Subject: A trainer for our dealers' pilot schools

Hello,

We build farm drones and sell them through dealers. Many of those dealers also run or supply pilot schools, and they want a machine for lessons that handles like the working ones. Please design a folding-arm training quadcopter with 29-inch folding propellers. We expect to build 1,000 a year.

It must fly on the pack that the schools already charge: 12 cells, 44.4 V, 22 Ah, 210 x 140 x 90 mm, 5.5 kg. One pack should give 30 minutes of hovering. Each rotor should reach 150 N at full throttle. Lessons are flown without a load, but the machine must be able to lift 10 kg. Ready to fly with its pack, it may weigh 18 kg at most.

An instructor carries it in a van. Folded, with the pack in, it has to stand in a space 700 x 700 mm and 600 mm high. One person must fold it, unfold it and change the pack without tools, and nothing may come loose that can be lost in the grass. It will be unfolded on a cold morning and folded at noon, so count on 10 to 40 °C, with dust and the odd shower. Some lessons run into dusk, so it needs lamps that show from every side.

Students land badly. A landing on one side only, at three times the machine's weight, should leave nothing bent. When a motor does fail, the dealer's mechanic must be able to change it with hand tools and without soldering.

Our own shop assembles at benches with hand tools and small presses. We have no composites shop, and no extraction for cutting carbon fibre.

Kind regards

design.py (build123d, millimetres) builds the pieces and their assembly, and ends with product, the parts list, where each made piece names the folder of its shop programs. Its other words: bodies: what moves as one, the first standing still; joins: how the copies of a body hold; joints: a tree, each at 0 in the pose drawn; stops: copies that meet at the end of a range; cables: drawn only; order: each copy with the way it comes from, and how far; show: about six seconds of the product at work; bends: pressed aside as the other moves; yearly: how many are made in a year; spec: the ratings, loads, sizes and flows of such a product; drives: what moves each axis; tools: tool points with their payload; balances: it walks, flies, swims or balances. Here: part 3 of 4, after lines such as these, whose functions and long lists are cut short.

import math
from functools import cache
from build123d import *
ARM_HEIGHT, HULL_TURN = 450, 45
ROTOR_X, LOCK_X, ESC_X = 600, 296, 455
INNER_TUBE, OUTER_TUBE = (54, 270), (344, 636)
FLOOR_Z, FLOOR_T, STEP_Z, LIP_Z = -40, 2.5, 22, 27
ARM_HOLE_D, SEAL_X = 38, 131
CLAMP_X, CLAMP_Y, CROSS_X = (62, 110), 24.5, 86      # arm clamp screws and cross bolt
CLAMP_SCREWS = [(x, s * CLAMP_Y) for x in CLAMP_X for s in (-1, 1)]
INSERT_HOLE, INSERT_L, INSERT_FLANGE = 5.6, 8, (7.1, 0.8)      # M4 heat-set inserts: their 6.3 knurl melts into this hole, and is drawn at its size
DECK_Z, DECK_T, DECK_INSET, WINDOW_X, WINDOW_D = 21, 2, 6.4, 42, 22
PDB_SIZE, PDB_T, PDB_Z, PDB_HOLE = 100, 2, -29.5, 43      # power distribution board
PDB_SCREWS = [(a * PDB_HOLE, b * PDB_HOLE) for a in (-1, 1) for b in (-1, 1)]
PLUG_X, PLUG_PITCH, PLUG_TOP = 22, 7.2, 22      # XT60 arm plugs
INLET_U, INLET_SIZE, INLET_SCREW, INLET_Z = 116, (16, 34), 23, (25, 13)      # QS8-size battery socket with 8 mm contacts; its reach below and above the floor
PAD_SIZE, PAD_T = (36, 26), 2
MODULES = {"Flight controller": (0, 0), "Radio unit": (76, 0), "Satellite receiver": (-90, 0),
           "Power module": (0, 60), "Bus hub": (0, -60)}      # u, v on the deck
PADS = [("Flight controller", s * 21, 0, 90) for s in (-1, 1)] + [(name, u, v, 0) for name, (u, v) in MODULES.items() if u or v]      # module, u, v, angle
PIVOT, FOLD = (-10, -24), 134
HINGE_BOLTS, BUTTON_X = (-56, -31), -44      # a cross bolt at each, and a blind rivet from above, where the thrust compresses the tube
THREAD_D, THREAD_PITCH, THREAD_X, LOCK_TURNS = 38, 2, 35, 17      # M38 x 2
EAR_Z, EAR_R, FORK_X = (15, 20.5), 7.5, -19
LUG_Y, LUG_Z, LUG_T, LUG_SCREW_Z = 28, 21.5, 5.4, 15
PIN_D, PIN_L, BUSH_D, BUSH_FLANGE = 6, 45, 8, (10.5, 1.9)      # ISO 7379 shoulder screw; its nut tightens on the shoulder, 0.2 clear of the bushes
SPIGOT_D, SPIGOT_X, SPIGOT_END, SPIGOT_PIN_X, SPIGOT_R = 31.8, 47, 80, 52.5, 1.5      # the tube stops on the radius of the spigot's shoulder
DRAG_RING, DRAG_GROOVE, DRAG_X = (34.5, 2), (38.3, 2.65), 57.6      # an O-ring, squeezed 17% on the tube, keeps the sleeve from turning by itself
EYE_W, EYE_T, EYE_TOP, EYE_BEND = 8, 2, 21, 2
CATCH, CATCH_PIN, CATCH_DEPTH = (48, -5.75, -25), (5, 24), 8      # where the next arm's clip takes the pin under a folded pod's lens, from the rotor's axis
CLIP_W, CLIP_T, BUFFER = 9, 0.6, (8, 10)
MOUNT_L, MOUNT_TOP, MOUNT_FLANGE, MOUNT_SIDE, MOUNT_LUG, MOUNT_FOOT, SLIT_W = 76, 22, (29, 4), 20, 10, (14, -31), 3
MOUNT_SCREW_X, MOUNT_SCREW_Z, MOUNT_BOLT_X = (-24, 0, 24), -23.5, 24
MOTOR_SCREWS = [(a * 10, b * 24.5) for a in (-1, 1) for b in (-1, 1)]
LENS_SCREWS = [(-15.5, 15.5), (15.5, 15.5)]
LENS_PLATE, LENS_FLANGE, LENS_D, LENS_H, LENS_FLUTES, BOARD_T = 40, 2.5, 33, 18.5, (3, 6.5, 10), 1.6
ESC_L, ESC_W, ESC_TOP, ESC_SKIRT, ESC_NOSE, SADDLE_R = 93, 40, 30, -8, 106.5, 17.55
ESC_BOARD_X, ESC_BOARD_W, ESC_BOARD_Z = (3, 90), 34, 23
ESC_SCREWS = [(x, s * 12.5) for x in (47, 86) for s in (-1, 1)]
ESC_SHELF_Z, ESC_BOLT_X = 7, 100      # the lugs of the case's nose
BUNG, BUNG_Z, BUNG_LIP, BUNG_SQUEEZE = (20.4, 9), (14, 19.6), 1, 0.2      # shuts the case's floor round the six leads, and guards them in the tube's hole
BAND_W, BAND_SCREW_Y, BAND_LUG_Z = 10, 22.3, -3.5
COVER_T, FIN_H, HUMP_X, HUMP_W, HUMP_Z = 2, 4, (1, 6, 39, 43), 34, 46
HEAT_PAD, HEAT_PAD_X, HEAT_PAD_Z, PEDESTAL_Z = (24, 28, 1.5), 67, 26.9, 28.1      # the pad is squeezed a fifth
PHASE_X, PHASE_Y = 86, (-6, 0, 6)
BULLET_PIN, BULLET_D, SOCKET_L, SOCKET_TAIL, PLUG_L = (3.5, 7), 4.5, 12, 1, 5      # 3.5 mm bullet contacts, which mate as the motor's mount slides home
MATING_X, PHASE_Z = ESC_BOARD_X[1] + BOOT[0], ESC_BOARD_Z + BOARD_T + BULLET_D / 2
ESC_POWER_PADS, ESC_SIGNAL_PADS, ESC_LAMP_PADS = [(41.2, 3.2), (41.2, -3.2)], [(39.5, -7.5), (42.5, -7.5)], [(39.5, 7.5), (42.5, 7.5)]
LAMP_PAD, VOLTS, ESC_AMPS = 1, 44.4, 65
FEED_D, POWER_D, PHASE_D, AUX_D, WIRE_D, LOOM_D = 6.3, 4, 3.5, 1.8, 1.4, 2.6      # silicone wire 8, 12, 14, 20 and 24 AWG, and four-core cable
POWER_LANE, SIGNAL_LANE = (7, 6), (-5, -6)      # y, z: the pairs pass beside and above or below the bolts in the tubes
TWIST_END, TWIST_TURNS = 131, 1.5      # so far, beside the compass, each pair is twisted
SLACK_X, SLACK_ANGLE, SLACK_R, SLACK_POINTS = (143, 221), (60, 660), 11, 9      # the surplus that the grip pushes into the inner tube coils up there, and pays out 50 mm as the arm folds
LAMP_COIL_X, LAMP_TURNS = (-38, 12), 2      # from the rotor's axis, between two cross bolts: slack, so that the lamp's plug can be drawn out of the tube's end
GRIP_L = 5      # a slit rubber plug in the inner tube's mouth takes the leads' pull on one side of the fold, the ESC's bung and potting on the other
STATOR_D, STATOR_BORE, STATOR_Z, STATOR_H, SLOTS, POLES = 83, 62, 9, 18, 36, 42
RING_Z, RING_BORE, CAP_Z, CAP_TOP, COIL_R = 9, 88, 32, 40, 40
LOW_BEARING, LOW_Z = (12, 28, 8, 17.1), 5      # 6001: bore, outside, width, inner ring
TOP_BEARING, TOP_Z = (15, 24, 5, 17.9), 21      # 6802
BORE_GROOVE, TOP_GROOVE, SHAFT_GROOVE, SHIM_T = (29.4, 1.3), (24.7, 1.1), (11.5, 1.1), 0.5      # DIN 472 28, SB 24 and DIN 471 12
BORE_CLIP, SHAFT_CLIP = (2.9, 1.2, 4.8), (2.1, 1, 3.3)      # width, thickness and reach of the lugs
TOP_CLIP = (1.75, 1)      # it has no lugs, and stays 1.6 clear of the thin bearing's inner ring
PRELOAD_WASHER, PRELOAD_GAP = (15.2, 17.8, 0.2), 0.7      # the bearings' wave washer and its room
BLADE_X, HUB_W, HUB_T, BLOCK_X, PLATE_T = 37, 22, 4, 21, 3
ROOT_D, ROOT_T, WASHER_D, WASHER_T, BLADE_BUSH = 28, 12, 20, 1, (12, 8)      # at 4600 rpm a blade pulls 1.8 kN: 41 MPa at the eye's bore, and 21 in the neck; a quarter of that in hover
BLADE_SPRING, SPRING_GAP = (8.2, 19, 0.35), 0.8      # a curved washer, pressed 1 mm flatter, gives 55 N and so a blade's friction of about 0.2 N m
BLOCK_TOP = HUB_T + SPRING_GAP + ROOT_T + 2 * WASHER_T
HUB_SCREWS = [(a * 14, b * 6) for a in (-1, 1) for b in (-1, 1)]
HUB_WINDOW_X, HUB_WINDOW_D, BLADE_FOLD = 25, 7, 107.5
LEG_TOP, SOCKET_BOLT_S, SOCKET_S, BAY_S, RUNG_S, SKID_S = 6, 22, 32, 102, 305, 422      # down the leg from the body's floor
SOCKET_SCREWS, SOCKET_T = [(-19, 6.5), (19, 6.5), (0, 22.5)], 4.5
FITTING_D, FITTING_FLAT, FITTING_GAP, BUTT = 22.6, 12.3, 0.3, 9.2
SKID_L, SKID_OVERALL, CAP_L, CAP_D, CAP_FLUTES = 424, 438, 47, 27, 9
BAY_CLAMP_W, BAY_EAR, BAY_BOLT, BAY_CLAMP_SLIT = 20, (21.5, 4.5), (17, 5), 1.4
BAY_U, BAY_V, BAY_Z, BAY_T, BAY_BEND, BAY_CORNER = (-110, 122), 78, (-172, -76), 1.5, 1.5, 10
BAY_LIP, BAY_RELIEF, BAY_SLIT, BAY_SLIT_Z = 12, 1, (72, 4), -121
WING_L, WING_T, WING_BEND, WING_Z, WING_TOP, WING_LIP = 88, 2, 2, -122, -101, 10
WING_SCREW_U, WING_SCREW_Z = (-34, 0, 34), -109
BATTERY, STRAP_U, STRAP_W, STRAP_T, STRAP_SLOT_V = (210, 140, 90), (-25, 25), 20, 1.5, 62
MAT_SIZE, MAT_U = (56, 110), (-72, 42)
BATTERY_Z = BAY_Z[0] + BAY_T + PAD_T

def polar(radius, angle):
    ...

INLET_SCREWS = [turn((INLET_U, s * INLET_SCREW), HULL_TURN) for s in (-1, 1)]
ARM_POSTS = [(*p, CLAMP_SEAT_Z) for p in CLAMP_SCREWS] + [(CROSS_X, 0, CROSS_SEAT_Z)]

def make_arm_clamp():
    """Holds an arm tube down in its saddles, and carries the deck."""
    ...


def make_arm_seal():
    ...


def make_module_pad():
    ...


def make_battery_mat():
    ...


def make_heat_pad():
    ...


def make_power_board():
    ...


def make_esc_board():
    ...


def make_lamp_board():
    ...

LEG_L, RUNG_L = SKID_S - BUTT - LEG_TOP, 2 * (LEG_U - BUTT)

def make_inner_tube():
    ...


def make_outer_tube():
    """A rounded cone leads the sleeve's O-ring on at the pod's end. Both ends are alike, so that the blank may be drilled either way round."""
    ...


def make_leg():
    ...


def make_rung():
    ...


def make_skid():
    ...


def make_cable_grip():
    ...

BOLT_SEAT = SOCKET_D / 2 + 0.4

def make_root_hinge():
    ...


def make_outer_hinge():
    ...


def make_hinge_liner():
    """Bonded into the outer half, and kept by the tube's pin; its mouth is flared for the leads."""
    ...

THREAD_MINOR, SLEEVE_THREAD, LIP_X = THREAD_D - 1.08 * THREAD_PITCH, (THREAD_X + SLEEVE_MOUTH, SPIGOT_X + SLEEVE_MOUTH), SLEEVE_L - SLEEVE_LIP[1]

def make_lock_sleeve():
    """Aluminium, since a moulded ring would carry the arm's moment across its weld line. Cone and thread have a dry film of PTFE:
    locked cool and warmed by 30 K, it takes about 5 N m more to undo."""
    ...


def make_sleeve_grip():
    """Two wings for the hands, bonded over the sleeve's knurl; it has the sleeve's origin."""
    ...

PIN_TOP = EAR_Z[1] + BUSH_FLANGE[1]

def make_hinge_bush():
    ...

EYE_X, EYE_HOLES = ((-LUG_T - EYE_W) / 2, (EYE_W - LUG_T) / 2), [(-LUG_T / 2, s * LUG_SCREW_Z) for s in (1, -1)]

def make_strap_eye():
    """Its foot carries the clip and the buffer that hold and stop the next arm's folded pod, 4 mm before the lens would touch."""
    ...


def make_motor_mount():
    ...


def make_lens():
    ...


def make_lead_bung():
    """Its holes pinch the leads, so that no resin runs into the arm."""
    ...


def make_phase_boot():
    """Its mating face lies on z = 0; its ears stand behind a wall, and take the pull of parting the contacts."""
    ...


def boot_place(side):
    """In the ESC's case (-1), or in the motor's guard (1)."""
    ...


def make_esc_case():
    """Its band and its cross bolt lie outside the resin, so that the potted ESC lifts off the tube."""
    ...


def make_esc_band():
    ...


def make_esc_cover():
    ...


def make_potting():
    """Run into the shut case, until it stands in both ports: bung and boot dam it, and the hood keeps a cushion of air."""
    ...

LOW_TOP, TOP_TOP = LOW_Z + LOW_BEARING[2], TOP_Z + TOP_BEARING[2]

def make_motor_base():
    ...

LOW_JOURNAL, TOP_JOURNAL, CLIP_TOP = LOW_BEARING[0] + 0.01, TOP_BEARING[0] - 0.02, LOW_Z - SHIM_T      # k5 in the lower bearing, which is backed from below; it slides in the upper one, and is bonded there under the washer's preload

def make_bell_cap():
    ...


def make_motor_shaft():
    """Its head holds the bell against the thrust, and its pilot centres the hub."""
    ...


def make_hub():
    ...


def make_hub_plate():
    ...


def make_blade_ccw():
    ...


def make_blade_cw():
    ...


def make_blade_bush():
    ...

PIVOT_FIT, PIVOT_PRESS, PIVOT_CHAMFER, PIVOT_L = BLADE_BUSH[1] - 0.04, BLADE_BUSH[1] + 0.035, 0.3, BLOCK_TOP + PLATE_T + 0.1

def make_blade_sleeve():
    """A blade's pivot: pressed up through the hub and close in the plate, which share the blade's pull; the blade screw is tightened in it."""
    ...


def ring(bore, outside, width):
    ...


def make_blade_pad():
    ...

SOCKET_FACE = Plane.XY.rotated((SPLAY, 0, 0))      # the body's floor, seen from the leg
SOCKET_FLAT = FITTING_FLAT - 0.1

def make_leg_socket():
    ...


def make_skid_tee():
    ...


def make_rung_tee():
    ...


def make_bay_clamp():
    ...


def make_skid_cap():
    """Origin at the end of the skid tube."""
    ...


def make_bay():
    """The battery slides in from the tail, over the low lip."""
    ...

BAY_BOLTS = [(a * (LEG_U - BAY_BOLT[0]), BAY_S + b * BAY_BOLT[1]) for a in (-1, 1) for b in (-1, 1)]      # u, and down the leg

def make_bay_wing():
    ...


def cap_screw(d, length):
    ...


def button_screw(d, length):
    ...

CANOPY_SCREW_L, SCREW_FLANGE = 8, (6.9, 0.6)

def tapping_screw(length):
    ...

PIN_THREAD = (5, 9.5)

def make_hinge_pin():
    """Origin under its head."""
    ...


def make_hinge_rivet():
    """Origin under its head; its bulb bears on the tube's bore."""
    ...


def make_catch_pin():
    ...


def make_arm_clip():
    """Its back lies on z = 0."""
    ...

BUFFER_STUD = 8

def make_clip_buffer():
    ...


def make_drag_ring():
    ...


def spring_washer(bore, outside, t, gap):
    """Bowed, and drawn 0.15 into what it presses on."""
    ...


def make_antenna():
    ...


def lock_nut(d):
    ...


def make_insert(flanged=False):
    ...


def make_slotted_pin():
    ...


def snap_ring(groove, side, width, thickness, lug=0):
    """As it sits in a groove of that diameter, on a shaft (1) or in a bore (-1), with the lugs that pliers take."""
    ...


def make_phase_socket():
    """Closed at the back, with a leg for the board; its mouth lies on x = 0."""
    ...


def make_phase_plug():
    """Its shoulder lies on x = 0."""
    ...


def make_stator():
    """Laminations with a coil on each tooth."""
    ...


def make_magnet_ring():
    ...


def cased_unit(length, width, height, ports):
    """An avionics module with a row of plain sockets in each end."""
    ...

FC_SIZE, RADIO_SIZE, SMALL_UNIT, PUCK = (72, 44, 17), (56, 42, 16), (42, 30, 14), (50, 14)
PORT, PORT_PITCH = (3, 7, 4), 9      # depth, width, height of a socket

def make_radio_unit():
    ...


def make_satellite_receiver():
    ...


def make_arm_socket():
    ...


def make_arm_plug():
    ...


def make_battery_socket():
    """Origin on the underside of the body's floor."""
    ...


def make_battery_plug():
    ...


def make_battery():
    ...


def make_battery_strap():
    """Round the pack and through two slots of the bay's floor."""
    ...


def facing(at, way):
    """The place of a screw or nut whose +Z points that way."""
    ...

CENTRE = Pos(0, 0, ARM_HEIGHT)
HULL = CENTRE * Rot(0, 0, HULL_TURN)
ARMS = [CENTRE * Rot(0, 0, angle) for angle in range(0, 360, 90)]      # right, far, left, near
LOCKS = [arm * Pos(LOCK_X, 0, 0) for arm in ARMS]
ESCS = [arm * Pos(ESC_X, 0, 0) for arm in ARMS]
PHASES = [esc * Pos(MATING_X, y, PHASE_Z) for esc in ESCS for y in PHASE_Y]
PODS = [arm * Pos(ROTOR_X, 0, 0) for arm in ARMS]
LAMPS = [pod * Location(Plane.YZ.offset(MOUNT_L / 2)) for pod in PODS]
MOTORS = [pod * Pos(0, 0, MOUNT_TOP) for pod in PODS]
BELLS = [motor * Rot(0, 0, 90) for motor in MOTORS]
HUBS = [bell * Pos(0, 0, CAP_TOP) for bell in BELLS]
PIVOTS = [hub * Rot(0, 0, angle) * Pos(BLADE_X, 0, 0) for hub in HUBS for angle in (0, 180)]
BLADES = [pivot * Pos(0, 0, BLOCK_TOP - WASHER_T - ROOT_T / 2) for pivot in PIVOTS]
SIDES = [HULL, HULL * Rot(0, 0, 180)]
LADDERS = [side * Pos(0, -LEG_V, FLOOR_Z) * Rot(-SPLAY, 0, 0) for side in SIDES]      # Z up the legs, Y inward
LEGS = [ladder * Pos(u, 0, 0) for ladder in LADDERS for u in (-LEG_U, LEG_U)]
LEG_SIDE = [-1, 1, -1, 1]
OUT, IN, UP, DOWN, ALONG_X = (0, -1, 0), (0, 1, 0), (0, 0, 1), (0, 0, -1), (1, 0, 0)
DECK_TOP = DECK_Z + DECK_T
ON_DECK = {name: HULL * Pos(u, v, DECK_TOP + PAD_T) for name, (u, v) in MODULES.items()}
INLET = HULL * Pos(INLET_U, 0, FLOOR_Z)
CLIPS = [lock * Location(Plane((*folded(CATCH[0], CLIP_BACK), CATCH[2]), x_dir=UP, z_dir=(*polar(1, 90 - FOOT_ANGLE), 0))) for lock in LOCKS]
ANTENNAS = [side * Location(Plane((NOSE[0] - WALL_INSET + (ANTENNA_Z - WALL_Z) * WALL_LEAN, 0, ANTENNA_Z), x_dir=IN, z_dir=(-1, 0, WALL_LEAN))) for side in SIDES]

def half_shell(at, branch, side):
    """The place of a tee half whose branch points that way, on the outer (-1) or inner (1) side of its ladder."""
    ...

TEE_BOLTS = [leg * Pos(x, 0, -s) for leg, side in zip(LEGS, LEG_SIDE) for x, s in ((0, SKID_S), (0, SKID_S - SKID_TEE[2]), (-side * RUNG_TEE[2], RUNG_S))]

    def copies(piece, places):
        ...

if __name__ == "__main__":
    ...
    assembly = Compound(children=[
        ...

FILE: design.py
        *copies(make_module_pad(), [HULL * Pos(u, v, DECK_TOP) * Rot(0, 0, angle) for _, u, v, angle in PADS]),  # Module pad
        ON_DECK["Flight controller"] * cased_unit(*FC_SIZE, 4),  # Flight controller-1
        ON_DECK["Radio unit"] * make_radio_unit(),  # Radio unit-1
        *copies(make_antenna(), ANTENNAS),  # Antenna
        ON_DECK["Satellite receiver"] * make_satellite_receiver(),  # Satellite receiver-1
        ON_DECK["Power module"] * cased_unit(*SMALL_UNIT, 2),  # Power module-1
        ON_DECK["Bus hub"] * cased_unit(*SMALL_UNIT, 2),  # Bus hub-1
        CENTRE * Pos(0, 0, PDB_Z) * make_power_board(),  # Power board-1
        *copies(tapping_screw(9.5), [CENTRE * Pos(x, y, PDB_Z + PDB_T) for x, y in PDB_SCREWS]),  # Power board screw
        *copies(make_arm_socket(), [arm * Pos(PLUG_X, 0, PDB_Z + PDB_T) for arm in ARMS]),  # Arm socket
        *copies(make_arm_plug(), [arm * Pos(PLUG_X, 0, PDB_Z + PDB_T) for arm in ARMS]),  # Arm plug
        INLET * make_battery_socket(),  # Battery socket-1
        INLET * make_battery_plug(),  # Battery plug-1
        *copies(button_screw(3, 6), [CENTRE * facing((x, y, FLOOR_Z), DOWN) for x, y in INLET_SCREWS]),  # Socket screw
        *copies(make_arm_seal(), [arm * facing((SEAL_X, 0, 0), ALONG_X) for arm in ARMS]),  # Arm seal
        *copies(make_arm_clamp(), ARMS),  # Arm clamp
        *copies(cap_screw(4, 35), [arm * Pos(x, y, DECK_TOP) for arm in ARMS for x, y in CLAMP_SCREWS]),  # Clamp screw
        *copies(cap_screw(4, 50), [arm * Pos(CROSS_X, 0, DECK_Z) for arm in ARMS]),  # Cross bolt
        *copies(make_insert(True), [arm * Pos(*post) * Rot(180, 0, 0) for arm in ARMS for post in ARM_POSTS]),  # Clamp insert
        *copies(make_inner_tube(), [arm * Pos(INNER_TUBE[0], 0, 0) for arm in ARMS]),  # Inner tube
        *copies(make_cable_grip(), [arm * Location(Plane.YZ.offset(INNER_TUBE[0])) for arm in ARMS]),  # Cable grip
        *copies(make_root_hinge(), LOCKS),  # Root hinge
        *copies(cap_screw(3, 45), [lock * facing((x, -BOLT_SEAT, 0), OUT) for lock in LOCKS for x in HINGE_BOLTS]),  # Hinge bolt
        *copies(lock_nut(3), [lock * facing((x, BOLT_SEAT, 0), IN) for lock in LOCKS for x in HINGE_BOLTS]),  # Hinge nut
        *copies(make_hinge_rivet(), [lock * Pos(x, 0, BOLT_SEAT) for lock in LOCKS for x in HINGE_BOLTS]),  # Hinge rivet
        *copies(make_hinge_bush(), [lock * facing((*PIVOT, s * EAR_Z[1]), (0, 0, -s)) for lock in LOCKS for s in (1, -1)]),  # Hinge bush
        *copies(make_strap_eye(), LOCKS),  # Strap eye
        *copies(tapping_screw(9.5), [lock * facing((x, LUG_Y + EYE_T, z), IN) for lock in LOCKS for x, z in EYE_HOLES]),  # Eye screw
        *copies(make_arm_clip(), CLIPS),  # Arm clip
        *copies(make_clip_buffer(), [clip * Pos(0, 0, CLIP_T) for clip in CLIPS]),  # Clip buffer
        *copies(lock_nut(3), [clip * facing((0, 0, -EYE_T), DOWN) for clip in CLIPS]),  # Clip nut
        *copies(make_outer_hinge(), LOCKS),  # Outer hinge
        *copies(make_hinge_liner(), [lock * Rot(0, 90, 0) for lock in LOCKS]),  # Hinge liner
        *copies(make_hinge_pin(), [lock * Pos(*PIVOT, PIN_TOP) for lock in LOCKS]),  # Hinge pin
        *copies(lock_nut(5), [lock * facing((*PIVOT, PIN_TOP - PIN_L), DOWN) for lock in LOCKS]),  # Pin nut

        *copies(make_lock_sleeve(), [lock * facing((0, 0, 0), ALONG_X) for lock in LOCKS]),  # Lock sleeve
        *copies(make_sleeve_grip(), [lock * facing((0, 0, 0), ALONG_X) for lock in LOCKS]),  # Sleeve grip
        *copies(make_drag_ring(), [lock * facing((DRAG_X, 0, 0), ALONG_X) for lock in LOCKS]),  # Drag ring
        *copies(make_outer_tube(), [arm * Pos(OUTER_TUBE[0], 0, 0) for arm in ARMS]),  # Outer tube
        *copies(make_slotted_pin(), [lock * Pos(SPIGOT_PIN_X, 0, 0) * Rot(90, 0, 0) for lock in LOCKS]),  # Tube pin
        *copies(make_esc_case(), ESCS),  # ESC case
        *copies(make_esc_band(), ESCS),  # ESC band
        *copies(tapping_screw(9.5), [esc * facing((BAND_W / 2, s * BAND_SCREW_Y, BAND_LUG_Z), DOWN) for esc in ESCS for s in (1, -1)]),  # Band screw
        *copies(cap_screw(3, 45), [esc * facing((ESC_BOLT_X, -ESC_W / 2, 0), OUT) for esc in ESCS]),  # Case bolt
        *copies(lock_nut(3), [esc * facing((ESC_BOLT_X, ESC_W / 2, 0), IN) for esc in ESCS]),  # Case nut
        *copies(make_lead_bung(), ESCS),  # Lead bung
        *copies(make_phase_boot(), [esc * boot_place(side) for esc in ESCS for side in (-1, 1)]),  # Phase boot
        *copies(make_phase_socket(), PHASES),  # Phase socket
        *copies(make_phase_plug(), PHASES),  # Phase plug
        *copies(make_esc_board(), [esc * Pos(0, 0, ESC_BOARD_Z) for esc in ESCS]),  # ESC board
        *copies(make_heat_pad(), [esc * Pos(HEAT_PAD_X, 0, HEAT_PAD_Z) for esc in ESCS]),  # Heat pad
        *copies(make_esc_cover(), ESCS),  # ESC cover
        *copies(make_potting(), ESCS),  # Potting
        *copies(tapping_screw(16), [esc * Pos(x, y, ESC_TOP + COVER_T) for esc in ESCS for x, y in ESC_SCREWS]),  # Cover screw
        *copies(make_motor_mount(), PODS),  # Motor mount
        *copies(cap_screw(4, 20), [pod * facing((x, -MOUNT_LUG, MOUNT_SCREW_Z), OUT) for pod in PODS for x in MOUNT_SCREW_X]),  # Mount screw
        *copies(cap_screw(3, 45), [pod * facing((MOUNT_BOLT_X, -MOUNT_SIDE, 0), OUT) for pod in PODS]),  # Mount bolt
        *copies(lock_nut(3), [pod * facing((MOUNT_BOLT_X, MOUNT_SIDE, 0), IN) for pod in PODS]),  # Mount nut
        *copies(make_catch_pin(), [pod * facing((MOUNT_L / 2 - CATCH_DEPTH, *CATCH[1:]), ALONG_X) for pod in PODS]),  # Catch pin
        *copies(make_lamp_board(), LAMPS),  # Lamp board
        *copies(make_lens(), [lamp * Pos(0, 0, BOARD_T) for lamp in LAMPS]),  # Lens
        *copies(button_screw(3, 10), [lamp * Pos(x, y, BOARD_T + LENS_FLANGE) for lamp in LAMPS for x, y in LENS_SCREWS]),  # Lens screw
        *copies(make_motor_base(), MOTORS),  # Motor base
        *copies(cap_screw(4, 10), [motor * facing((x, y, -MOUNT_FLANGE[1]), DOWN) for motor in MOTORS for x, y in MOTOR_SCREWS]),  # Motor screw
        *copies(make_stator(), [motor * Pos(0, 0, STATOR_Z) for motor in MOTORS]),  # Stator
        *copies(ring(LOW_BEARING[3], *LOW_BEARING[1:3]), [motor * Pos(0, 0, LOW_Z) for motor in MOTORS]),  # Lower bearing
        *copies(ring(LOW_BEARING[0], LOW_BEARING[3], LOW_BEARING[2]), [motor * Pos(0, 0, LOW_Z) for motor in MOTORS]),  # Lower inner ring
        *copies(ring(TOP_BEARING[3], *TOP_BEARING[1:3]), [motor * Pos(0, 0, TOP_Z) for motor in MOTORS]),  # Upper bearing
        *copies(ring(TOP_BEARING[0], TOP_BEARING[3], TOP_BEARING[2]), [motor * Pos(0, 0, TOP_Z) for motor in MOTORS]),  # Upper inner ring
        *copies(snap_ring(BORE_GROOVE[0], -1, *BORE_CLIP), [motor * Pos(0, 0, LOW_Z - BORE_CLIP[1]) for motor in MOTORS]),  # Bearing clip
        *copies(snap_ring(TOP_GROOVE[0], -1, *TOP_CLIP), [motor * Pos(0, 0, TOP_Z - TOP_CLIP[1]) for motor in MOTORS]),  # Upper clip
        *copies(spring_washer(*PRELOAD_WASHER, PRELOAD_GAP), [bell * Pos(0, 0, TOP_TOP) for bell in BELLS]),  # Preload washer
        *copies(ring(12.1, 17, SHIM_T), [bell * Pos(0, 0, CLIP_TOP) for bell in BELLS]),  # Shaft shim
        *copies(snap_ring(SHAFT_GROOVE[0], 1, *SHAFT_CLIP), [bell * Pos(0, 0, CLIP_TOP - SHAFT_CLIP[1]) for bell in BELLS]),  # Shaft clip
        *copies(make_motor_shaft(), BELLS),  # Motor shaft
        *copies(make_bell_cap(), BELLS),  # Bell cap
        *copies(make_magnet_ring(), [bell * Pos(0, 0, RING_Z) for bell in BELLS]),  # Magnet ring
        *copies(make_hub(), HUBS),  # Hub
        *copies(make_hub_plate(), [hub * Pos(0, 0, BLOCK_TOP) for hub in HUBS]),  # Hub plate
        *copies(button_screw(4, 30), [hub * Pos(x, y, BLOCK_TOP + PLATE_T) for hub in HUBS for x, y in HUB_SCREWS]),  # Hub screw
        *copies(make_blade_ccw(), BLADES[0:2] + BLADES[4:6]),  # Blade CCW
        *copies(make_blade_cw(), BLADES[2:4] + BLADES[6:8]),  # Blade CW
        *copies(make_blade_bush(), BLADES),  # Blade bush
        *copies(make_blade_pad(), [blade * Pos(0, 0, z) for blade in BLADES for z in (-ROOT_T / 2 - WASHER_T, ROOT_T / 2)]),  # Blade pad
        *copies(spring_washer(*BLADE_SPRING, SPRING_GAP), [pivot * Pos(0, 0, HUB_T) for pivot in PIVOTS]),  # Blade spring
        *copies(make_blade_sleeve(), PIVOTS),  # Blade sleeve
        *copies(button_screw(5, 10), [pivot * Pos(0, 0, PIVOT_L) for pivot in PIVOTS]),  # Blade screw
        *copies(make_insert(), [leg * Location(SOCKET_FACE) * Pos(x, y, 0) * Rot(180, 0, 0) for leg in LEGS for x, y in SOCKET_SCREWS]),  # Leg insert
        *copies(make_leg_socket(), LEGS),  # Leg socket
        *copies(cap_screw(4, 12), [leg * Location(SOCKET_FACE) * facing((x, y, -SOCKET_T), DOWN) for leg in LEGS for x, y in SOCKET_SCREWS]),  # Leg screw
        *copies(make_leg(), [leg * Pos(0, 0, -LEG_TOP) * Rot(0, 90, 0) for leg in LEGS]),  # Leg
        *copies(button_screw(3, 30), [leg * facing((0, -SOCKET_FLAT - 0.07, -SOCKET_BOLT_S), OUT) for leg in LEGS]),  # Leg bolt
        *copies(lock_nut(3), [leg * facing((0, SOCKET_FLAT + 0.07, -SOCKET_BOLT_S), IN) for leg in LEGS]),  # Leg nut
        *copies(make_rung(), [ladder * Pos(-RUNG_L / 2, 0, -RUNG_S) for ladder in LADDERS]),  # Rung
        *copies(make_skid(), [ladder * Pos(-SKID_L / 2, 0, -SKID_S) for ladder in LADDERS]),  # Skid
        *copies(make_skid_cap(), [ladder * facing((s * SKID_L / 2, 0, -SKID_S), (s, 0, 0)) for ladder in LADDERS for s in (-1, 1)]),  # Skid cap
        *copies(make_skid_tee(), [leg * half_shell((0, 0, -SKID_S), UP, s) for leg in LEGS for s in (-1, 1)]),  # Skid tee
        *copies(make_rung_tee(), [leg * half_shell((0, 0, -RUNG_S), (-side, 0, 0), s) for leg, side in zip(LEGS, LEG_SIDE) for s in (-1, 1)]),  # Rung tee
        *copies(button_screw(3, 30), [bolt * facing((0, -FITTING_FLAT, 0), OUT) for bolt in TEE_BOLTS]),  # Tee bolt
        *copies(lock_nut(3), [bolt * facing((0, FITTING_FLAT, 0), IN) for bolt in TEE_BOLTS]),  # Tee nut
        *copies(make_bay_clamp(), [leg * Pos(0, 0, -BAY_S) * Rot(0, 0, 90 + 90 * side) for leg, side in zip(LEGS, LEG_SIDE)]),  # Bay clamp
        *copies(button_screw(3, 16), [ladder * facing((u, -BAY_EAR[1], -s), OUT) for ladder in LADDERS for u, s in BAY_BOLTS]),  # Bay bolt
        *copies(lock_nut(3), [ladder * facing((u, BAY_EAR[1] + WING_T, -s), IN) for ladder in LADDERS for u, s in BAY_BOLTS]),  # Bay nut
        *copies(make_bay_wing(), SIDES),  # Bay wing
        HULL * make_bay(),  # Bay-1
        *copies(button_screw(4, 10), [side * facing((u, -BAY_V + BAY_T, WING_SCREW_Z), IN) for side in SIDES for u in WING_SCREW_U]),  # Wing screw
        *copies(lock_nut(4), [side * facing((u, -BAY_V - WING_T, WING_SCREW_Z), OUT) for side in SIDES for u in WING_SCREW_U]),  # Wing nut
        *copies(make_battery_mat(), [HULL * Pos(u, 0, BATTERY_Z - PAD_T) for u in MAT_U]),  # Battery mat
        HULL * Pos(0, 0, BATTERY_Z) * make_battery(),  # Battery-1
        *copies(make_battery_strap(), [HULL * Pos(u, 0, 0) for u in STRAP_U]),  # Battery strap
    ])


# ---------------------------------------------------------------- The product
def at(place, *point):
    return [round(v, 2) for v in (place * Pos(*point)).position]


def way(place, vector):
    return [round(v, 4) for v in (place * Pos(*vector)).position - place.position]


def nth(name, k, each=1):
    """The copies of a piece on the k-th arm, blade or ladder."""
    return [f"{name}-{k * each + i + 1}" for i in range(each)]


def one(name, k):
    return f"{name}-{k + 1}"


def blade(b):
    return one("Blade CW" if b // 2 % 2 else "Blade CCW", b // 4 * 2 + b % 2)


def made(folder, material, finish, **more):
    return {"folder": folder, "material": material, "finish": finish, **more}


def thread(male, d, pitch, start, end):
    return {"male": male, "d": d, "pitch": pitch, "from": start, "to": end}


def unit(name, grams, finish="black plastic", **more):
    return {"bought": name, "grams": grams, "finish": finish, **more}


def screw(name, finish="blackened steel"):
    return {"bought": name, "finish": finish}


NYLON, BLACK, ANODISED, CARBON, BRIGHT = "PA6-GF30", "#242426 plastic", "#202022 anodised", "#38383a anodised", "stainless steel"
ALLOY, SHEET, PAINTED = "aluminium 6061-T6", "aluminium 5052-H32", "#202022 paint"
MOTOR_KIT = "frameless brushless outrunner motor 83 x 18, 36 slots, 42 magnets, 120 rpm/V, 48 V 900 W, 3200 W peak"
SIDE_NAMES = ["right", "far", "left", "near"]
FOUR = range(4)

PIECES = {
    "Body": made("body", NYLON, BLACK), "Canopy": made("canopy", "ASA", "#e5262c plastic"),
    "Canopy gasket": made("canopy_gasket", "silicone", "black rubber"), "Deck": made("deck", ALLOY, CARBON),
    "Module pad": made("module_pad", "foam", "black foam"), "Power board": made("power_board", "FR4", "green"),
    "Arm seal": made("arm_seal", "rubber EPDM", "black rubber"), "Arm clamp": made("arm_clamp", NYLON, BLACK),
    "Inner tube": made("inner_tube", ALLOY, CARBON), "Outer tube": made("outer_tube", ALLOY, CARBON),
    "Cable grip": made("cable_grip", "rubber EPDM", "black rubber"), "Root hinge": made("root_hinge", NYLON, BLACK),
    "Outer hinge": made("outer_hinge", NYLON, BLACK, threads=[thread(True, THREAD_D, THREAD_PITCH, [SPIGOT_X, 0, 0], [THREAD_X, 0, 0])]),
    "Hinge liner": made("hinge_liner", ALLOY, "aluminium"),
    "Lock sleeve": made("lock_sleeve", ALLOY, "#303032 anodised", threads=[thread(False, THREAD_D, THREAD_PITCH, *([0, 0, z] for z in SLEEVE_THREAD))]),
    "Sleeve grip": made("sleeve_grip", NYLON, BLACK),
    "Hinge bush": made("hinge_bush", "brass C360", "brass"),
    "Strap eye": made("strap_eye", "mild steel S235", PAINTED),
    "ESC case": made("esc_case", NYLON, BLACK), "ESC band": made("esc_band", NYLON, BLACK),
    "ESC cover": made("esc_cover", "aluminium A380", PAINTED), "ESC board": made("esc_board", "FR4", "green"),
    "Lead bung": made("lead_bung", "rubber EPDM", "black rubber"), "Phase boot": made("phase_boot", "rubber EPDM", "black rubber"),
    "Heat pad": made("heat_pad", "silicone", "grey rubber"),      # a ceramic-filled grade that conducts heat
    "Motor mount": made("motor_mount", "aluminium 6063-T6", ANODISED),
    "Lamp board": made("lamp_board", "FR4", "black"), "Lens": made("lens", "PC", "clear"),
    "Motor base": made("motor_base", "aluminium A380", PAINTED), "Motor shaft": made("motor_shaft", "stainless steel 420", BRIGHT),
    "Bell cap": made("bell_cap", ALLOY, ANODISED), "Hub": made("hub", ALLOY, ANODISED), "Hub plate": made("hub_plate", ALLOY, ANODISED),
    "Blade CCW": made("blade_ccw", NYLON, "#343436 plastic"), "Blade CW": made("blade_cw", NYLON, "#343436 plastic"),
    "Blade bush": made("blade_bush", "brass C360", "brass"), "Blade sleeve": made("blade_sleeve", "stainless steel 303", BRIGHT),
    "Leg socket": made("leg_socket", NYLON, BLACK), "Leg": made("leg", ALLOY, ANODISED), "Rung": made("rung", ALLOY, ANODISED),
    "Skid": made("skid", ALLOY, ANODISED), "Skid cap": made("skid_cap", "rubber EPDM", "black rubber"),
    "Skid tee": made("skid_tee", NYLON, BLACK), "Rung tee": made("rung_tee", NYLON, BLACK), "Bay clamp": made("bay_clamp", NYLON, BLACK),
    "Bay wing": made("bay_wing", SHEET, ANODISED), "Bay": made("bay", SHEET, ANODISED), "Battery mat": made("battery_mat", "foam", "black foam"),
    "Stator": unit(MOTOR_KIT, 270, "copper"),
    "Magnet ring": unit(MOTOR_KIT, 155, PAINTED),
    "Lower bearing": {"bought": "BEARING 6001"}, "Lower inner ring": {"bought": "BEARING 6001"},
    "Upper bearing": {"bought": "BEARING 6802"}, "Upper inner ring": {"bought": "BEARING 6802"},
    "Bearing clip": unit("circlip DIN 472 28 x 1.2", 2, "blackened steel", material="spring steel", flexible=True),
    "Upper clip": unit("snap ring without lugs SB 24, 1.75 x 1, for a 24 bore", 0.9, "blackened steel", material="spring steel", flexible=True),
    "Preload washer": unit("bearing preload wave washer %g x %g x %g" % PRELOAD_WASHER, 0.1, BRIGHT, material="spring steel", flexible=True),
    "Blade pad": unit("acetal washer 8.2 x 20 x 1", 0.4, material="acetal (POM)"),
    "Blade spring": unit("curved spring washer %g x %g x %g, free height 1.8" % BLADE_SPRING, 0.6, BRIGHT, material="stainless spring steel 301", flexible=True),
    "Hinge pin": unit("shoulder screw ISO 7379 6 x 45, M5, 12.9, zinc plated", 14, "zinc steel", material="alloy steel 42CrMo4",
                      threads=[thread(True, PIN_THREAD[0], 0.8, [0, 0, -PIN_L], [0, 0, -PIN_L - PIN_THREAD[1]])]),
    "Drag ring": screw("ORING %gx%g" % DRAG_RING, "black rubber"), "Catch pin": screw("ISO2338 %gx%g" % CATCH_PIN),
    "Arm clip": unit("spring steel tool clip for 5 mm, 9 wide, 0.6 thick", 2, "blackened steel", material="spring steel", flexible=True),
    "Clip buffer": unit("rubber buffer 7.5 x 10 with M3 x 8 stud", 1.5, "black rubber", material="rubber NR", threads=[thread(True, 3, 0.5, [0, 0, 0], [0, 0, -BUFFER_STUD])]),
    "Potting": unit("soft two-part polyurethane potting resin, Shore A 70", 35, "black rubber", material="TPU"),
    "Antenna": unit("self-adhesive 2.4 GHz flat dipole antenna with coax lead and plug", 2),
    "Shaft clip": unit("circlip DIN 471 12 x 1", 0.5, "blackened steel", material="spring steel", flexible=True),
    "Shaft shim": unit("shim washer 12 x 17 x 0.5", 0.5, BRIGHT, material="stainless steel 304"),
    "Flight controller": unit("flight controller with gyroscopes, accelerometers and barometer, 5 V 3 W", 90),
    "Radio unit": unit("radio control and telemetry unit with fan, 12 V 5 W", 70),
    "Satellite receiver": unit("GNSS receiver with antenna and compass, 5 V 1 W", 45, "white plastic"),
    "Power module": unit("power module, 22 to 60 V in, 5 V 3 A and 12 V 2 A out, fused", 40),
    "Bus hub": unit("CAN bus hub module, 5 V 0.3 W", 25),
    "Arm socket": unit("XT60 board socket, 60 A, 100 A peak", 4, "yellow plastic"), "Arm plug": unit("XT60 cable plug, 60 A, 100 A peak", 4, "yellow plastic"),
    "Phase socket": unit("gold-plated 3.5 mm bullet socket with a right-angle board pin, 70 A", 1.1, "brass", material="brass C360"),
    "Phase plug": unit("gold-plated 3.5 mm bullet plug with a solder cup and its sleeve, 70 A", 0.9, "brass", material="brass C360"),
    "Battery socket": unit("anti-spark panel socket with 8 mm contacts, 60 V 150 A, 280 A peak", 28,
                           threads=[thread(False, 3, 0.5, [0, s * INLET_SCREW, FLOOR_T], [0, s * INLET_SCREW, FLOOR_T + 4]) for s in (-1, 1)]),
    "Battery plug": unit("anti-spark cable plug with 8 mm contacts, 60 V 150 A, 280 A peak", 28),
    "Battery": unit("lithium polymer battery 12S 44.4 V 22000 mAh 25C with protection board and thermistor", 5500),
    "Battery strap": unit("hook-and-loop battery strap 20 mm with buckle", 15, "black fabric", material="fabric"),
    "Grommet": unit("push-in rubber grommet for a 22 mm hole in 2 mm sheet", 1, "black rubber", material="rubber EPDM"),
    "Standoff": {"bought": "STANDOFF M3x12"},
    "Leg insert": unit("brass heat-set insert M4 x 8, knurl 6.3, for a 5.6 hole", 1.1, "brass", material="brass C360", threads=[thread(False, 4, 0.7, [0, 0, 0], [0, 0, -INSERT_L])]),
    "Clamp insert": unit("flanged brass heat-set insert M4 x 8, knurl 6.3, for a 5.6 hole", 1.2, "brass", material="brass C360",
                         threads=[thread(False, 4, 0.7, [0, 0, INSERT_FLANGE[1]], [0, 0, INSERT_FLANGE[1] - INSERT_L])]),
    "Canopy screw": unit("flanged button head screw ISO 7380-2 M3 x 8 with a nylon locking patch", 0.7, "blackened steel", material="alloy steel 42CrMo4",
                         threads=[thread(True, 3, 0.5, [0, 0, 0], [0, 0, -CANOPY_SCREW_L])]),
    # Blade, hub, motor, mount, lens, clamp and leg screws and the cross bolts are set with threadlocker; the blade screws take 3 N m.
    # The other bolts across a tube are only snug, and their nuts lock them.
    "Socket screw": screw("ISO7380 M3x6"), "Lens screw": screw("ISO7380 M3x10", BRIGHT),
    "Power board screw": screw("TAPPING 2.9x9.5", BRIGHT), "Case bolt": screw("ISO4762 M3x45"), "Case nut": screw("ISO10511 M3"), "Cover screw": screw("TAPPING 2.9x16"),
    "Band screw": screw("TAPPING 2.9x9.5"), "Eye screw": screw("TAPPING 2.9x9.5", BRIGHT),
    "Clamp screw": screw("ISO4762 M4x35", BRIGHT), "Cross bolt": screw("ISO4762 M4x50", BRIGHT),
    "Hinge bolt": screw("ISO4762 M3x45", BRIGHT), "Hinge nut": screw("ISO10511 M3", BRIGHT),
    "Hinge rivet": unit("blind rivet ISO 15977 3.2 x 8, dome head", 0.3, ANODISED, material=SHEET, set=True),
    "Pin nut": screw("ISO7040 M5"), "Clip nut": screw("ISO10511 M3"), "Tube pin": unit("slotted pin ISO 8752 4 x 35", 2, BRIGHT, material="stainless steel 304"),
    "Mount screw": screw("ISO4762 M4x20"), "Mount bolt": screw("ISO4762 M3x45"), "Mount nut": screw("ISO10511 M3"), "Motor screw": screw("ISO4762 M4x10"),
    "Hub screw": screw("ISO7380 M4x30"), "Blade screw": screw("ISO7380 M5x10"),
    "Leg screw": screw("ISO4762 M4x12", BRIGHT), "Leg bolt": screw("ISO7380 M3x30", BRIGHT), "Leg nut": screw("ISO10511 M3"),
    "Tee bolt": screw("ISO7380 M3x30", BRIGHT), "Tee nut": screw("ISO10511 M3"), "Bay bolt": screw("ISO7380 M3x16", BRIGHT), "Bay nut": screw("ISO10511 M3"),
    "Wing screw": screw("ISO7380 M4x10"), "Wing nut": screw("ISO10511 M4")}

ON_OUTER_ARM = {"Outer hinge": 1, "Potting": 1, "Catch pin": 1, "Upper clip": 1, "Outer tube": 1, "Tube pin": 1, "ESC case": 1, "ESC band": 1, "Band screw": 2,
                "Hinge liner": 1, "Case bolt": 1, "Case nut": 1, "Lead bung": 1, "Phase boot": 2, "Phase socket": 3, "Phase plug": 3,
                "ESC board": 1, "Heat pad": 1, "ESC cover": 1, "Cover screw": 4, "Motor mount": 1, "Mount screw": 3, "Mount bolt": 1, "Mount nut": 1,
                "Lamp board": 1, "Lens": 1, "Lens screw": 2, "Motor base": 1, "Motor screw": 4, "Stator": 1, "Lower bearing": 1, "Upper bearing": 1, "Bearing clip": 1}
ON_ROTOR = {"Bell cap": 1, "Motor shaft": 1, "Magnet ring": 1, "Lower inner ring": 1, "Upper inner ring": 1, "Shaft shim": 1, "Shaft clip": 1,
            "Hub": 1, "Hub plate": 1, "Hub screw": 4, "Blade pad": 4, "Blade screw": 2, "Blade sleeve": 2, "Blade spring": 2, "Preload washer": 1}
ROTOR_RPM, ROTOR_TORQUE = 4600, (2.6, 5.2)      # at the full thrust of 150 N; N m all day, and at 65 A
UNLOCKED = 360 * LOCK_TURNS      # the sleeve leaves its thread after four turns and is slid the rest of the way

bodies, joins, joints, stops, drives = {"frame": ["Body-1"]}, [], [], [], []
for k, side in enumerate(SIDE_NAMES):
    arm, sleeve, rotor = f"{side} arm", f"{side} sleeve", f"{side} rotor"
    bodies[arm] = [c for name, each in ON_OUTER_ARM.items() for c in nth(name, k, each)]
    bodies[sleeve] = nth("Lock sleeve", k) + nth("Sleeve grip", k) + nth("Drag ring", k)
    bodies[rotor] = [c for name, each in ON_ROTOR.items() for c in nth(name, k, each)]
    joints += [
        {"name": f"{side} fold", "type": "hinge", "on": "frame", "moves": arm, "at": at(LOCKS[k], *PIVOT, 0), "axis": DOWN, "range": [0, FOLD],
         "after": {f"{side} lock": UNLOCKED}, "holds_by": [one("Lock sleeve", k), one("Root hinge", k)]},
        {"name": f"{side} lock", "type": "screw", "on": arm, "moves": sleeve, "at": at(LOCKS[k], 0, 0, 0), "axis": way(ARMS[k], ALONG_X),
         "pitch": THREAD_PITCH, "range": [0, UNLOCKED], "comes_out": True, "holds_by": [one("Drag ring", k), one("Outer tube", k)]},
        {"name": rotor, "type": "hinge", "on": arm, "moves": rotor, "at": at(MOTORS[k], 0, 0, CAP_Z), "axis": DOWN if k % 2 else UP}]
    drives.append({"joint": rotor, "by": [one("Stator", k), one("Magnet ring", k)], "rated": ROTOR_TORQUE[0], "peak": ROTOR_TORQUE[1], "speed": 6 * ROTOR_RPM, "brake": False})
    stops += [{"joint": f"{side} fold", "at": 0, "between": [one("Outer hinge", k), one("Root hinge", k)]},
              {"joint": f"{side} fold", "at": FOLD, "between": [one("Catch pin", k), one("Clip buffer", (k - 1) % 4)]}]
    for b in (2 * k, 2 * k + 1):
        name = f"{side} blade {b % 2 + 1}"
        bodies[name] = [blade(b), one("Blade bush", b)]
        joints.append({"name": name, "type": "hinge", "on": rotor, "moves": name, "at": at(BLADES[b], 0, 0, 0), "axis": UP, "range": [-BLADE_FOLD, BLADE_FOLD],
                       "holds_by": [one("Blade pad", 2 * b + 1), blade(b)]})
        stops += [{"joint": name, "at": end, "between": [blade(b), one("Hub", k)]} for end in (-BLADE_FOLD, BLADE_FOLD)]
        joins += [[one("Blade bush", b), blade(b), "press"], [one("Blade sleeve", b), one("Hub", k), "press"]]
    joins += [[one(a, k), one(b, k), how] for a, b, how in (
        ("Arm plug", "Arm socket", "press"),      # its sprung contacts hold it
        ("Heat pad", "ESC cover", "glue"),      # its own tack holds it until the cover squeezes it
        ("Arm seal", "Inner tube", "press"), ("Inner tube", "Root hinge", "glue"), ("Outer tube", "Outer hinge", "glue"),
        ("Tube pin", "Outer tube", "press"), ("Motor mount", "Outer tube", "clamp"), ("ESC band", "Outer tube", "clamp"), ("Bay clamp", "Leg", "clamp"),
        ("Stator", "Motor base", "glue"), ("Lower bearing", "Motor base", "press"), ("Upper bearing", "Motor base", "press"),
        ("Bearing clip", "Motor base", "snap"), ("Motor shaft", "Bell cap", "press"), ("Magnet ring", "Bell cap", "glue"),
        ("Lower inner ring", "Motor shaft", "press"), ("Upper inner ring", "Motor shaft", "glue"), ("Upper clip", "Motor base", "snap"), ("Shaft clip", "Motor shaft", "snap"),
        ("Cable grip", "Inner tube", "press"), ("Catch pin", "Motor mount", "press"), ("Potting", "ESC case", "glue"),
        ("Hinge liner", "Outer hinge", "glue"), ("Sleeve grip", "Lock sleeve", "glue"), ("Lead bung", "ESC case", "press"))]
    for socket, plug in zip(nth("Phase socket", k, 3), nth("Phase plug", k, 3)):
        joins += [[socket, one("ESC board", k), "solder"], [one("Phase boot", 2 * k), socket, "press"], [plug, one("Phase boot", 2 * k + 1), "press"],
                  [plug, socket, "press"]]      # its sprung contact holds it
    joins += [[one("Phase boot", 2 * k + 1), one("Motor base", k), "press"]]
    joins += [[one("Arm socket", k), "Power board-1", "solder"], [one("Skid cap", k), one("Skid", k // 2), "press"]]
    joins += [[half, one("Leg", k), "clamp"] for half in nth("Rung tee", k, 2)]
    joins += [[bush, one("Root hinge", k), "press"] for bush in nth("Hinge bush", k, 2)]
    joins += [[rivet, one("Inner tube", k), "stake"] for rivet in nth("Hinge rivet", k, 2)]
joins += [[c, "Body-1", "press"] for c in nth("Leg insert", 0, 12) + nth("Clamp insert", 0, 20)]      # pressed in hot, so that the nylon flows into their knurls
joins += [[c, "Deck-1", "press"] for c in nth("Standoff", 0, 8)]
joins += [[one("Module pad", k), other, "glue"] for k, (name, *_) in enumerate(PADS) for other in ("Deck-1", f"{name}-1")]
joins += [[c, "Body-1", "glue"] for c in nth("Antenna", 0, 2)]
joins += [[c, "Bay-1", "glue"] for c in nth("Battery mat", 0, 2)]
joins += [["Battery plug-1", "Battery socket-1", "press"]]      # its sprung contacts hold it
joins += [[c, other, "tie"] for c in nth("Battery strap", 0, 2) for other in ("Battery-1", "Bay-1")]      # drawn tight through its buckle and closed by its hooks


def put(copies, come_from=None, travel=40, place=CENTRE):
    step = {"put": copies if isinstance(copies, list) else [copies]}
    return step | ({"from": way(place, come_from), "travel": travel} if come_from else {})


def group(name, steps, come_from, travel, place=CENTRE):
    return [{"group": name, "steps": steps}, put("@" + name, come_from, travel, place)]


def motor(k):
    """The bell is balanced on its shaft before it goes in, by putty in the cap's pockets; the putty is left out"""
    plugs = [put(one("Phase boot", 2 * k + 1)), put(nth("Phase plug", k, 3), ALONG_X, 15, ARMS[k])]
    bell = [put(one("Bell cap", k)), put(one("Motor shaft", k), UP, 50), put(one("Magnet ring", k), DOWN, 40), put(one("Preload washer", k), DOWN, 35)]
    return [put(one("Motor base", k)), put(nth("Upper bearing", k) + nth("Upper inner ring", k), DOWN), put(one("Upper clip", k), DOWN, 30),
            put(nth("Lower bearing", k) + nth("Lower inner ring", k), DOWN, 25), put(one("Bearing clip", k), DOWN, 15), put(one("Stator", k), UP),
            *group(f"plugs {k + 1}", plugs, UP, 15), *group(f"bell {k + 1}", bell, UP, 50), put(one("Shaft shim", k), DOWN, 15), put(one("Shaft clip", k), DOWN, 15),
            put(one("Motor mount", k), DOWN, 20), put(nth("Motor screw", k, 4), DOWN, 60), put(one("Catch pin", k), ALONG_X, 20, ARMS[k])]


def controller(k):
    """The six leads are pushed up through the bung, soldered to the board and drawn back as it goes down.
    The cover is screwed down on the dry heat pad, the ESC is tested, and only then is the resin run in."""
    board = [put(one("ESC board", k)), put(nth("Phase socket", k, 3), UP, 10), put(one("Phase boot", 2 * k), ALONG_X, 10, ARMS[k])]
    return [put(one("ESC case", k)), put(one("Lead bung", k), UP, 20), *group(f"board {k + 1}", board, UP, 20),
            *group(f"cover {k + 1}", [put(one("ESC cover", k)), put(one("Heat pad", k), DOWN, 10)], UP, 25), put(nth("Cover screw", k, 4), UP, 35),
            {"put": nth("Potting", k), "in_place": "poured"}]


def outer_arm(k):
    """The ESC's leads are drawn into the tube plug first; the motor plugs into it as its mount slides home, and the lamp is plugged in last.
    The tube's holes are taped over while the sleeve's O-ring passes them. Motor, ESC and sleeve come off again in the reverse order."""
    arm = ARMS[k]
    return [put(one("Outer tube", k)), put(one("Outer hinge", k), (-1, 0, 0), 50, arm), put(one("Hinge liner", k), (-1, 0, 0), 100, arm), put(one("Tube pin", k), IN, 45, arm),
            *group(f"sleeve {k + 1}", [put(one("Lock sleeve", k)), put(one("Sleeve grip", k), ALONG_X, 50, arm), put(one("Drag ring", k), ALONG_X, 10, arm)], ALONG_X, 360, arm),
            *group(f"ESC {k + 1}", controller(k), UP, 40), put(one("ESC band", k), DOWN, 30), put(nth("Band screw", k, 2), DOWN, 30),
            put(one("Case bolt", k), OUT, 60, arm), put(one("Case nut", k), IN, 20, arm),
            *group(f"motor {k + 1}", motor(k), ALONG_X, 100, arm), put(one("Mount bolt", k), OUT, 60, arm), put(one("Mount nut", k), IN, 20, arm),
            put(nth("Mount screw", k, 3), OUT, 40, arm), put(one("Lamp board", k), ALONG_X, 25, arm), put(one("Lens", k), ALONG_X, 25, arm),
            put(nth("Lens screw", k, 2), ALONG_X, 30, arm)]


def whole_arm(k):
    """The leads pass through the hinge and the inner tube plug first; the grip is then slipped over them and pushed into the tube's mouth."""
    arm = ARMS[k]
    eye = [put(one("Strap eye", k)), put(one("Arm clip", k), UP, 15, CLIPS[k]), put(one("Clip buffer", k), UP, 30, CLIPS[k]), put(one("Clip nut", k), DOWN, 12, CLIPS[k])]
    steps = [put(one("Root hinge", k)), put(one("Hinge bush", 2 * k), UP, 15), put(one("Hinge bush", 2 * k + 1), DOWN, 15),
             *group(f"eye {k + 1}", eye, IN, 15, arm), put(nth("Eye screw", k, 2), IN, 20, arm), put(one("Inner tube", k), (-1, 0, 0), 60, arm),
             put(nth("Hinge bolt", k, 2), OUT, 60, arm), put(nth("Hinge nut", k, 2), IN, 15, arm), put(nth("Hinge rivet", k, 2), UP, 15),
             *group(f"outer arm {k + 1}", outer_arm(k), ALONG_X, 60, arm), put(one("Hinge pin", k), UP, 65), put(one("Pin nut", k), DOWN, 20), put(one("Cable grip", k), (-1, 0, 0), 15, arm)]
    return [put(one("Arm seal", k), ALONG_X, 30, arm), *group(f"arm {k + 1}", steps, ALONG_X, 120, arm)]


def propeller(k):
    """Its blades are a pair, matched by their moments; built up and spread, it is balanced on its pilot bore by putty under the hub; the putty is left out"""
    pads = nth("Blade pad", k, 4)
    steps = [put(one("Hub", k)), put(nth("Blade sleeve", k, 2), DOWN, 25), put(nth("Blade spring", k, 2), UP, 25), put(pads[0::2], UP, 25)]
    for b in (2 * k, 2 * k + 1):
        steps += group(f"blade {b + 1}", [put(blade(b)), put(one("Blade bush", b), DOWN, 15)], UP, 25)
    steps += [put(pads[1::2], UP, 15), put(one("Hub plate", k), UP, 15), put(nth("Blade screw", k, 2), UP, 30)]
    return [*group(f"propeller {k + 1}", steps, UP, 25), put(nth("Hub screw", k, 4), UP, 40)]


def ladder(k):
    place, skid_tees, rung_tees = LADDERS[k], nth("Skid tee", k, 4), nth("Rung tee", k, 4)
    steps = [put(one("Skid", k)), put(skid_tees[1::2], IN, 25, place), put(nth("Leg", k, 2), OUT, 25, place), put(rung_tees[1::2], IN, 25, place),
             put(one("Rung", k), OUT, 25, place), put(skid_tees[0::2] + rung_tees[0::2], OUT, 25, place), put(nth("Tee bolt", k, 6), OUT, 40, place),
             put(nth("Tee nut", k, 6), IN, 15, place), put(one("Skid cap", 2 * k), (-1, 0, 0), 55, place), put(one("Skid cap", 2 * k + 1), ALONG_X, 55, place),
             put(nth("Bay clamp", k, 2), UP, 120, place)]
    return [put(nth("Leg socket", k, 2), DOWN, 30), put(nth("Leg screw", k, 6), DOWN, 45), *group(f"ladder {k + 1}", steps, DOWN, 45, place),
            put(nth("Leg bolt", k, 2), OUT, 45, place), put(nth("Leg nut", k, 2), IN, 10, place)]


def bay():
    steps, bolts = [put("Bay-1"), put(nth("Battery mat", 0, 2), UP, 110)], []
    for k, (side, place) in enumerate(zip(SIDES, LADDERS)):
        steps += [put(one("Bay wing", k), OUT, 20, side), {"put": nth("Wing screw", k, 3), "path": [way(side, (0, 15, 0)), [0, 0, 50]]},
                  {"put": nth("Wing nut", k, 3), "path": [way(side, (0, -12, 0)), [0, 0, 50]]}]
        bolts += [put(nth("Bay bolt", k, 4), OUT, 30, place), {"put": nth("Bay nut", k, 4), "path": [way(place, (0, 15, 0)), [0, 0, -60], way(HULL, (260, 0, 0))]}]
    return [*group("bay", steps, DOWN, 400), *bolts]

order = [put("Body-1"), put(nth("Leg insert", 0, 12), DOWN, 15), put(nth("Clamp insert", 0, 20), DOWN, 50), put("Battery socket-1", UP, 80), put(nth("Socket screw", 0, 2), DOWN, 15),
         *[{"put": nth("Antenna", k), "path": [way(place, (0, 0, 5)), [0, 0, 40]]} for k, place in enumerate(ANTENNAS)],
         *group("power board", [put("Power board-1"), put(nth("Arm socket", 0, 4), UP, 15)], UP, 70), put(nth("Power board screw", 0, 4), UP, 70), *ladder(0), *ladder(1), *bay(),
         *[step for k in FOUR for step in whole_arm(k)], put(nth("Arm plug", 0, 4), UP, 60), put(nth("Arm clamp", 0, 4), UP), put(nth("Cross bolt", 0, 4), UP, 65),
         *group("deck", [put("Deck-1"), put(nth("Standoff", 0, 8), DOWN, 20), put(nth("Grommet", 0, 4), UP, 10)], UP, 20), put(nth("Clamp screw", 0, 16), UP, 50),
         put(nth("Module pad", 0, len(PADS)), UP, 20), put([f"{name}-1" for name in MODULES], UP, 30),
         put("Canopy gasket-1", UP, 30), put("Canopy-1", UP, 60), put(nth("Canopy screw", 0, 8), UP, 45), *[step for k in FOUR for step in propeller(k)],
         {"put": ["Battery-1"], "path": [[0, 0, BAY_LIP], way(HULL, (260, 0, 0))]}, {"put": nth("Battery strap", 0, 2), "in_place": "tied"},
         put("Battery plug-1", DOWN, 14)]

# Rails
#   44.4 V   battery, 34 A in hover, 260 A peak: 8 AWG leads, plug and socket, power board. Pulling the plug cuts all drives; so does the transmitter's kill switch, in the ESCs.
#            The pack's protection board cuts a short circuit; the drives have no fuse, which would drop the aircraft if it blew.
#            Each ESC holds its own current to 65 A by a shunt, shuts its bridge within a pulse at 110 A, and throttles back by a thermistor at its transistors.
#   44.4 V   power board to each ESC, 65 A peak: XT60 plug, twisted 12 AWG pair through the arm. To the power module: 3 A fuse, 20 AWG pair.
#   12 V     power module, 2 A: radio unit and its fan. Each ESC's own converter, 0.5 A: its gate drivers, and its lamp behind 45 ohms on the ESC's board,
#            so that a short in the lamp or its lead draws 0.26 A, and the motor runs on.
#   5 V      power module, 3 A: flight controller, and through it the bus hub and the satellite receiver.
# Drives and sensors
#   Motor    its arm's ESC board, three 3.5 mm bullet contacts and 14 AWG leads. No brake and no encoder: the ESC reads the rotor's angle from the phases.
#   ESC      one output of the flight controller, signal and ground through the arm; by the same wire it reports current, voltage and heat.
#   Lamp     the ESC's lamp outlet, 70 mA at 8.8 V, a pair through the outer tube to a keyed plug behind the lamp board.
#   Gyroscopes, accelerometers, barometer: in the flight controller. Satellite receiver and compass: CAN, by the bus hub. Radio unit: serial link, and a coax lead to each antenna.
# The leads on the deck end in small keyed plugs, which are left out; so is the braid round the leads at each fold
INWARD, POLE_COLOURS = (-1, 0, 0), ("red rubber", "black rubber")


def cable(d, finish, *points):
    """Each point: body, place, position, direction."""
    return {"d": d, "finish": finish, "through": [[body, at(place, *p), way(place, Vector(heading).normalized())] for body, place, p, heading in points]}


def along_arm(k, lane, apart):
    """One lead of a pair, so far beside its lane: through the grip, twisted past the compass, round the coil and through the fold."""
    (y, z), start, steps = lane, INNER_TUBE[0], round(4 * TWIST_TURNS)
    inner = [((start, y + apart, z), ALONG_X)]
    for t in (i / steps for i in range(1, steps + 1)):
        angle, length = 360 * TWIST_TURNS * t, TWIST_END - start - GRIP_L
        dy, dz = polar(apart, angle)
        inner.append(((start + GRIP_L + length * t, y + dy, z + dz), (length, *polar(apart * 2 * math.pi * TWIST_TURNS * (t < 1), angle + 90))))
    (x0, x1), (a0, a1) = SLACK_X, SLACK_ANGLE
    for t in (i / (SLACK_POINTS - 1) for i in range(SLACK_POINTS)):
        angle = math.degrees(math.atan2(z, y)) + a0 + (a1 - a0) * t
        inner.append(((x0 + (x1 - x0) * t, *polar(SLACK_R + dy * math.copysign(1, y), angle)), (x1 - x0, *polar(SLACK_R * math.radians(a1 - a0), angle + 90))))
    inner += [((x, apart, z), ALONG_X) for x in (LOCK_X + HINGE_BOLTS[0], INNER_TUBE[1])]
    outer = [((x, apart, z), ALONG_X) for x in (OUTER_TUBE[0], LOCK_X + SPIGOT_END)]
    return [(body, ARMS[k], *point) for body, points in (("frame", inner), (f"{SIDE_NAMES[k]} arm", outer)) for point in points]


def port(module, end, v):
    """The floor of a module's socket, as a point of the hull."""
    (length, _, height), (u0, v0) = {"Flight controller": FC_SIZE, "Radio unit": RADIO_SIZE}.get(module, SMALL_UNIT), MODULES[module]
    return u0 + end * (length / 2 - PORT[0]), v0 + v, DECK_TOP + PAD_T + height / 2


def on_hull(*points):
    return [("frame", HULL, p, heading) for p, heading in points]


def arm_cables(k):
    arm, outer, esc = ARMS[k], f"{SIDE_NAMES[k]} arm", ESCS[k]
    a, b = (math.copysign(1, c) for c in polar(1, 90 * k - HULL_TURN))      # the arm's quarter of the hull
    leads = []
    for finish, s, (x, y) in zip(POLE_COLOURS, (1, -1), ESC_POWER_PADS):
        z = POWER_LANE[1]
        leads.append(cable(POWER_D, finish, ("frame", arm, (PLUG_X, s * PLUG_PITCH / 2, PDB_Z + PDB_T + PLUG_TOP), UP), ("frame", arm, (PLUG_X + 14, (POWER_LANE[0] + s * POWER_D) / 2, z + 2), (1, 0.2, 0)),
                           *along_arm(k, POWER_LANE, s * POWER_D / 2), (outer, esc, (x - 13, y, BUNG_Z[0] - 13), ALONG_X), (outer, esc, (x, y, BUNG_Z[0]), UP), (outer, esc, (x, y, ESC_BOARD_Z), UP)))
    for finish, s, (x, y) in zip(("white rubber", "black rubber"), (1, -1), ESC_SIGNAL_PADS):
        shift, side, low = s * a * b * WIRE_D / 2, s * WIRE_D / 2 - 2.5, SIGNAL_LANE[1]
        u, v, z = port("Flight controller", a, b * (1.5 * PORT_PITCH + shift))
        leads.append(cable(WIRE_D, finish, *on_hull(((u, v, z), (a, 0, 0)), ((u + a * (9 - shift), b * (FC_SIZE[1] / 2 + 1), z + shift), (0, b, 0))),
                           ("frame", arm, (WINDOW_X, side, DECK_Z), DOWN), ("frame", arm, (WINDOW_X, side, -low), DOWN), *along_arm(k, SIGNAL_LANE, s * WIRE_D / 2),
                           (outer, esc, (x - 20, y, low), ALONG_X), (outer, esc, (x, y, BUNG_Z[0] - 2), UP), (outer, esc, (x, y, ESC_BOARD_Z), UP)))
    for finish, s, (x, y) in zip(POLE_COLOURS, (1, -1), ESC_LAMP_PADS):
        (x0, x1), r, steps = LAMP_COIL_X, SLACK_R + s * WIRE_D / 2, 4 * LAMP_TURNS
        coil = [((x0 + (x1 - x0) * i / steps, *polar(r, 90 + 90 * i)), (x1 - x0, *polar(2 * math.pi * LAMP_TURNS * r, 180 + 90 * i))) for i in range(steps + 1)]
        leads.append(cable(WIRE_D, finish, (outer, esc, (x, y, ESC_BOARD_Z), DOWN), (outer, esc, (x, y, BUNG_Z[0] - 2), DOWN), (outer, esc, (x + 10, y + s, 4), ALONG_X),
                           (outer, esc, (ESC_BOLT_X - 8, y + s, 7), ALONG_X), *[(outer, PODS[k], *point) for point in coil],
                           (outer, PODS[k], (MOUNT_BOLT_X, s * LAMP_PAD - 5, 6), (1, 0, -0.5)), (outer, PODS[k], (MOUNT_L / 2, s * LAMP_PAD, 0), ALONG_X)))
    for y in PHASE_Y:
        leads.append(cable(PHASE_D, "black rubber", (outer, esc, (MATING_X + PLUG_L, y, PHASE_Z), ALONG_X), (outer, PODS[k], (3 - COIL_R, y, PHASE_Z), ALONG_X)))
    return leads
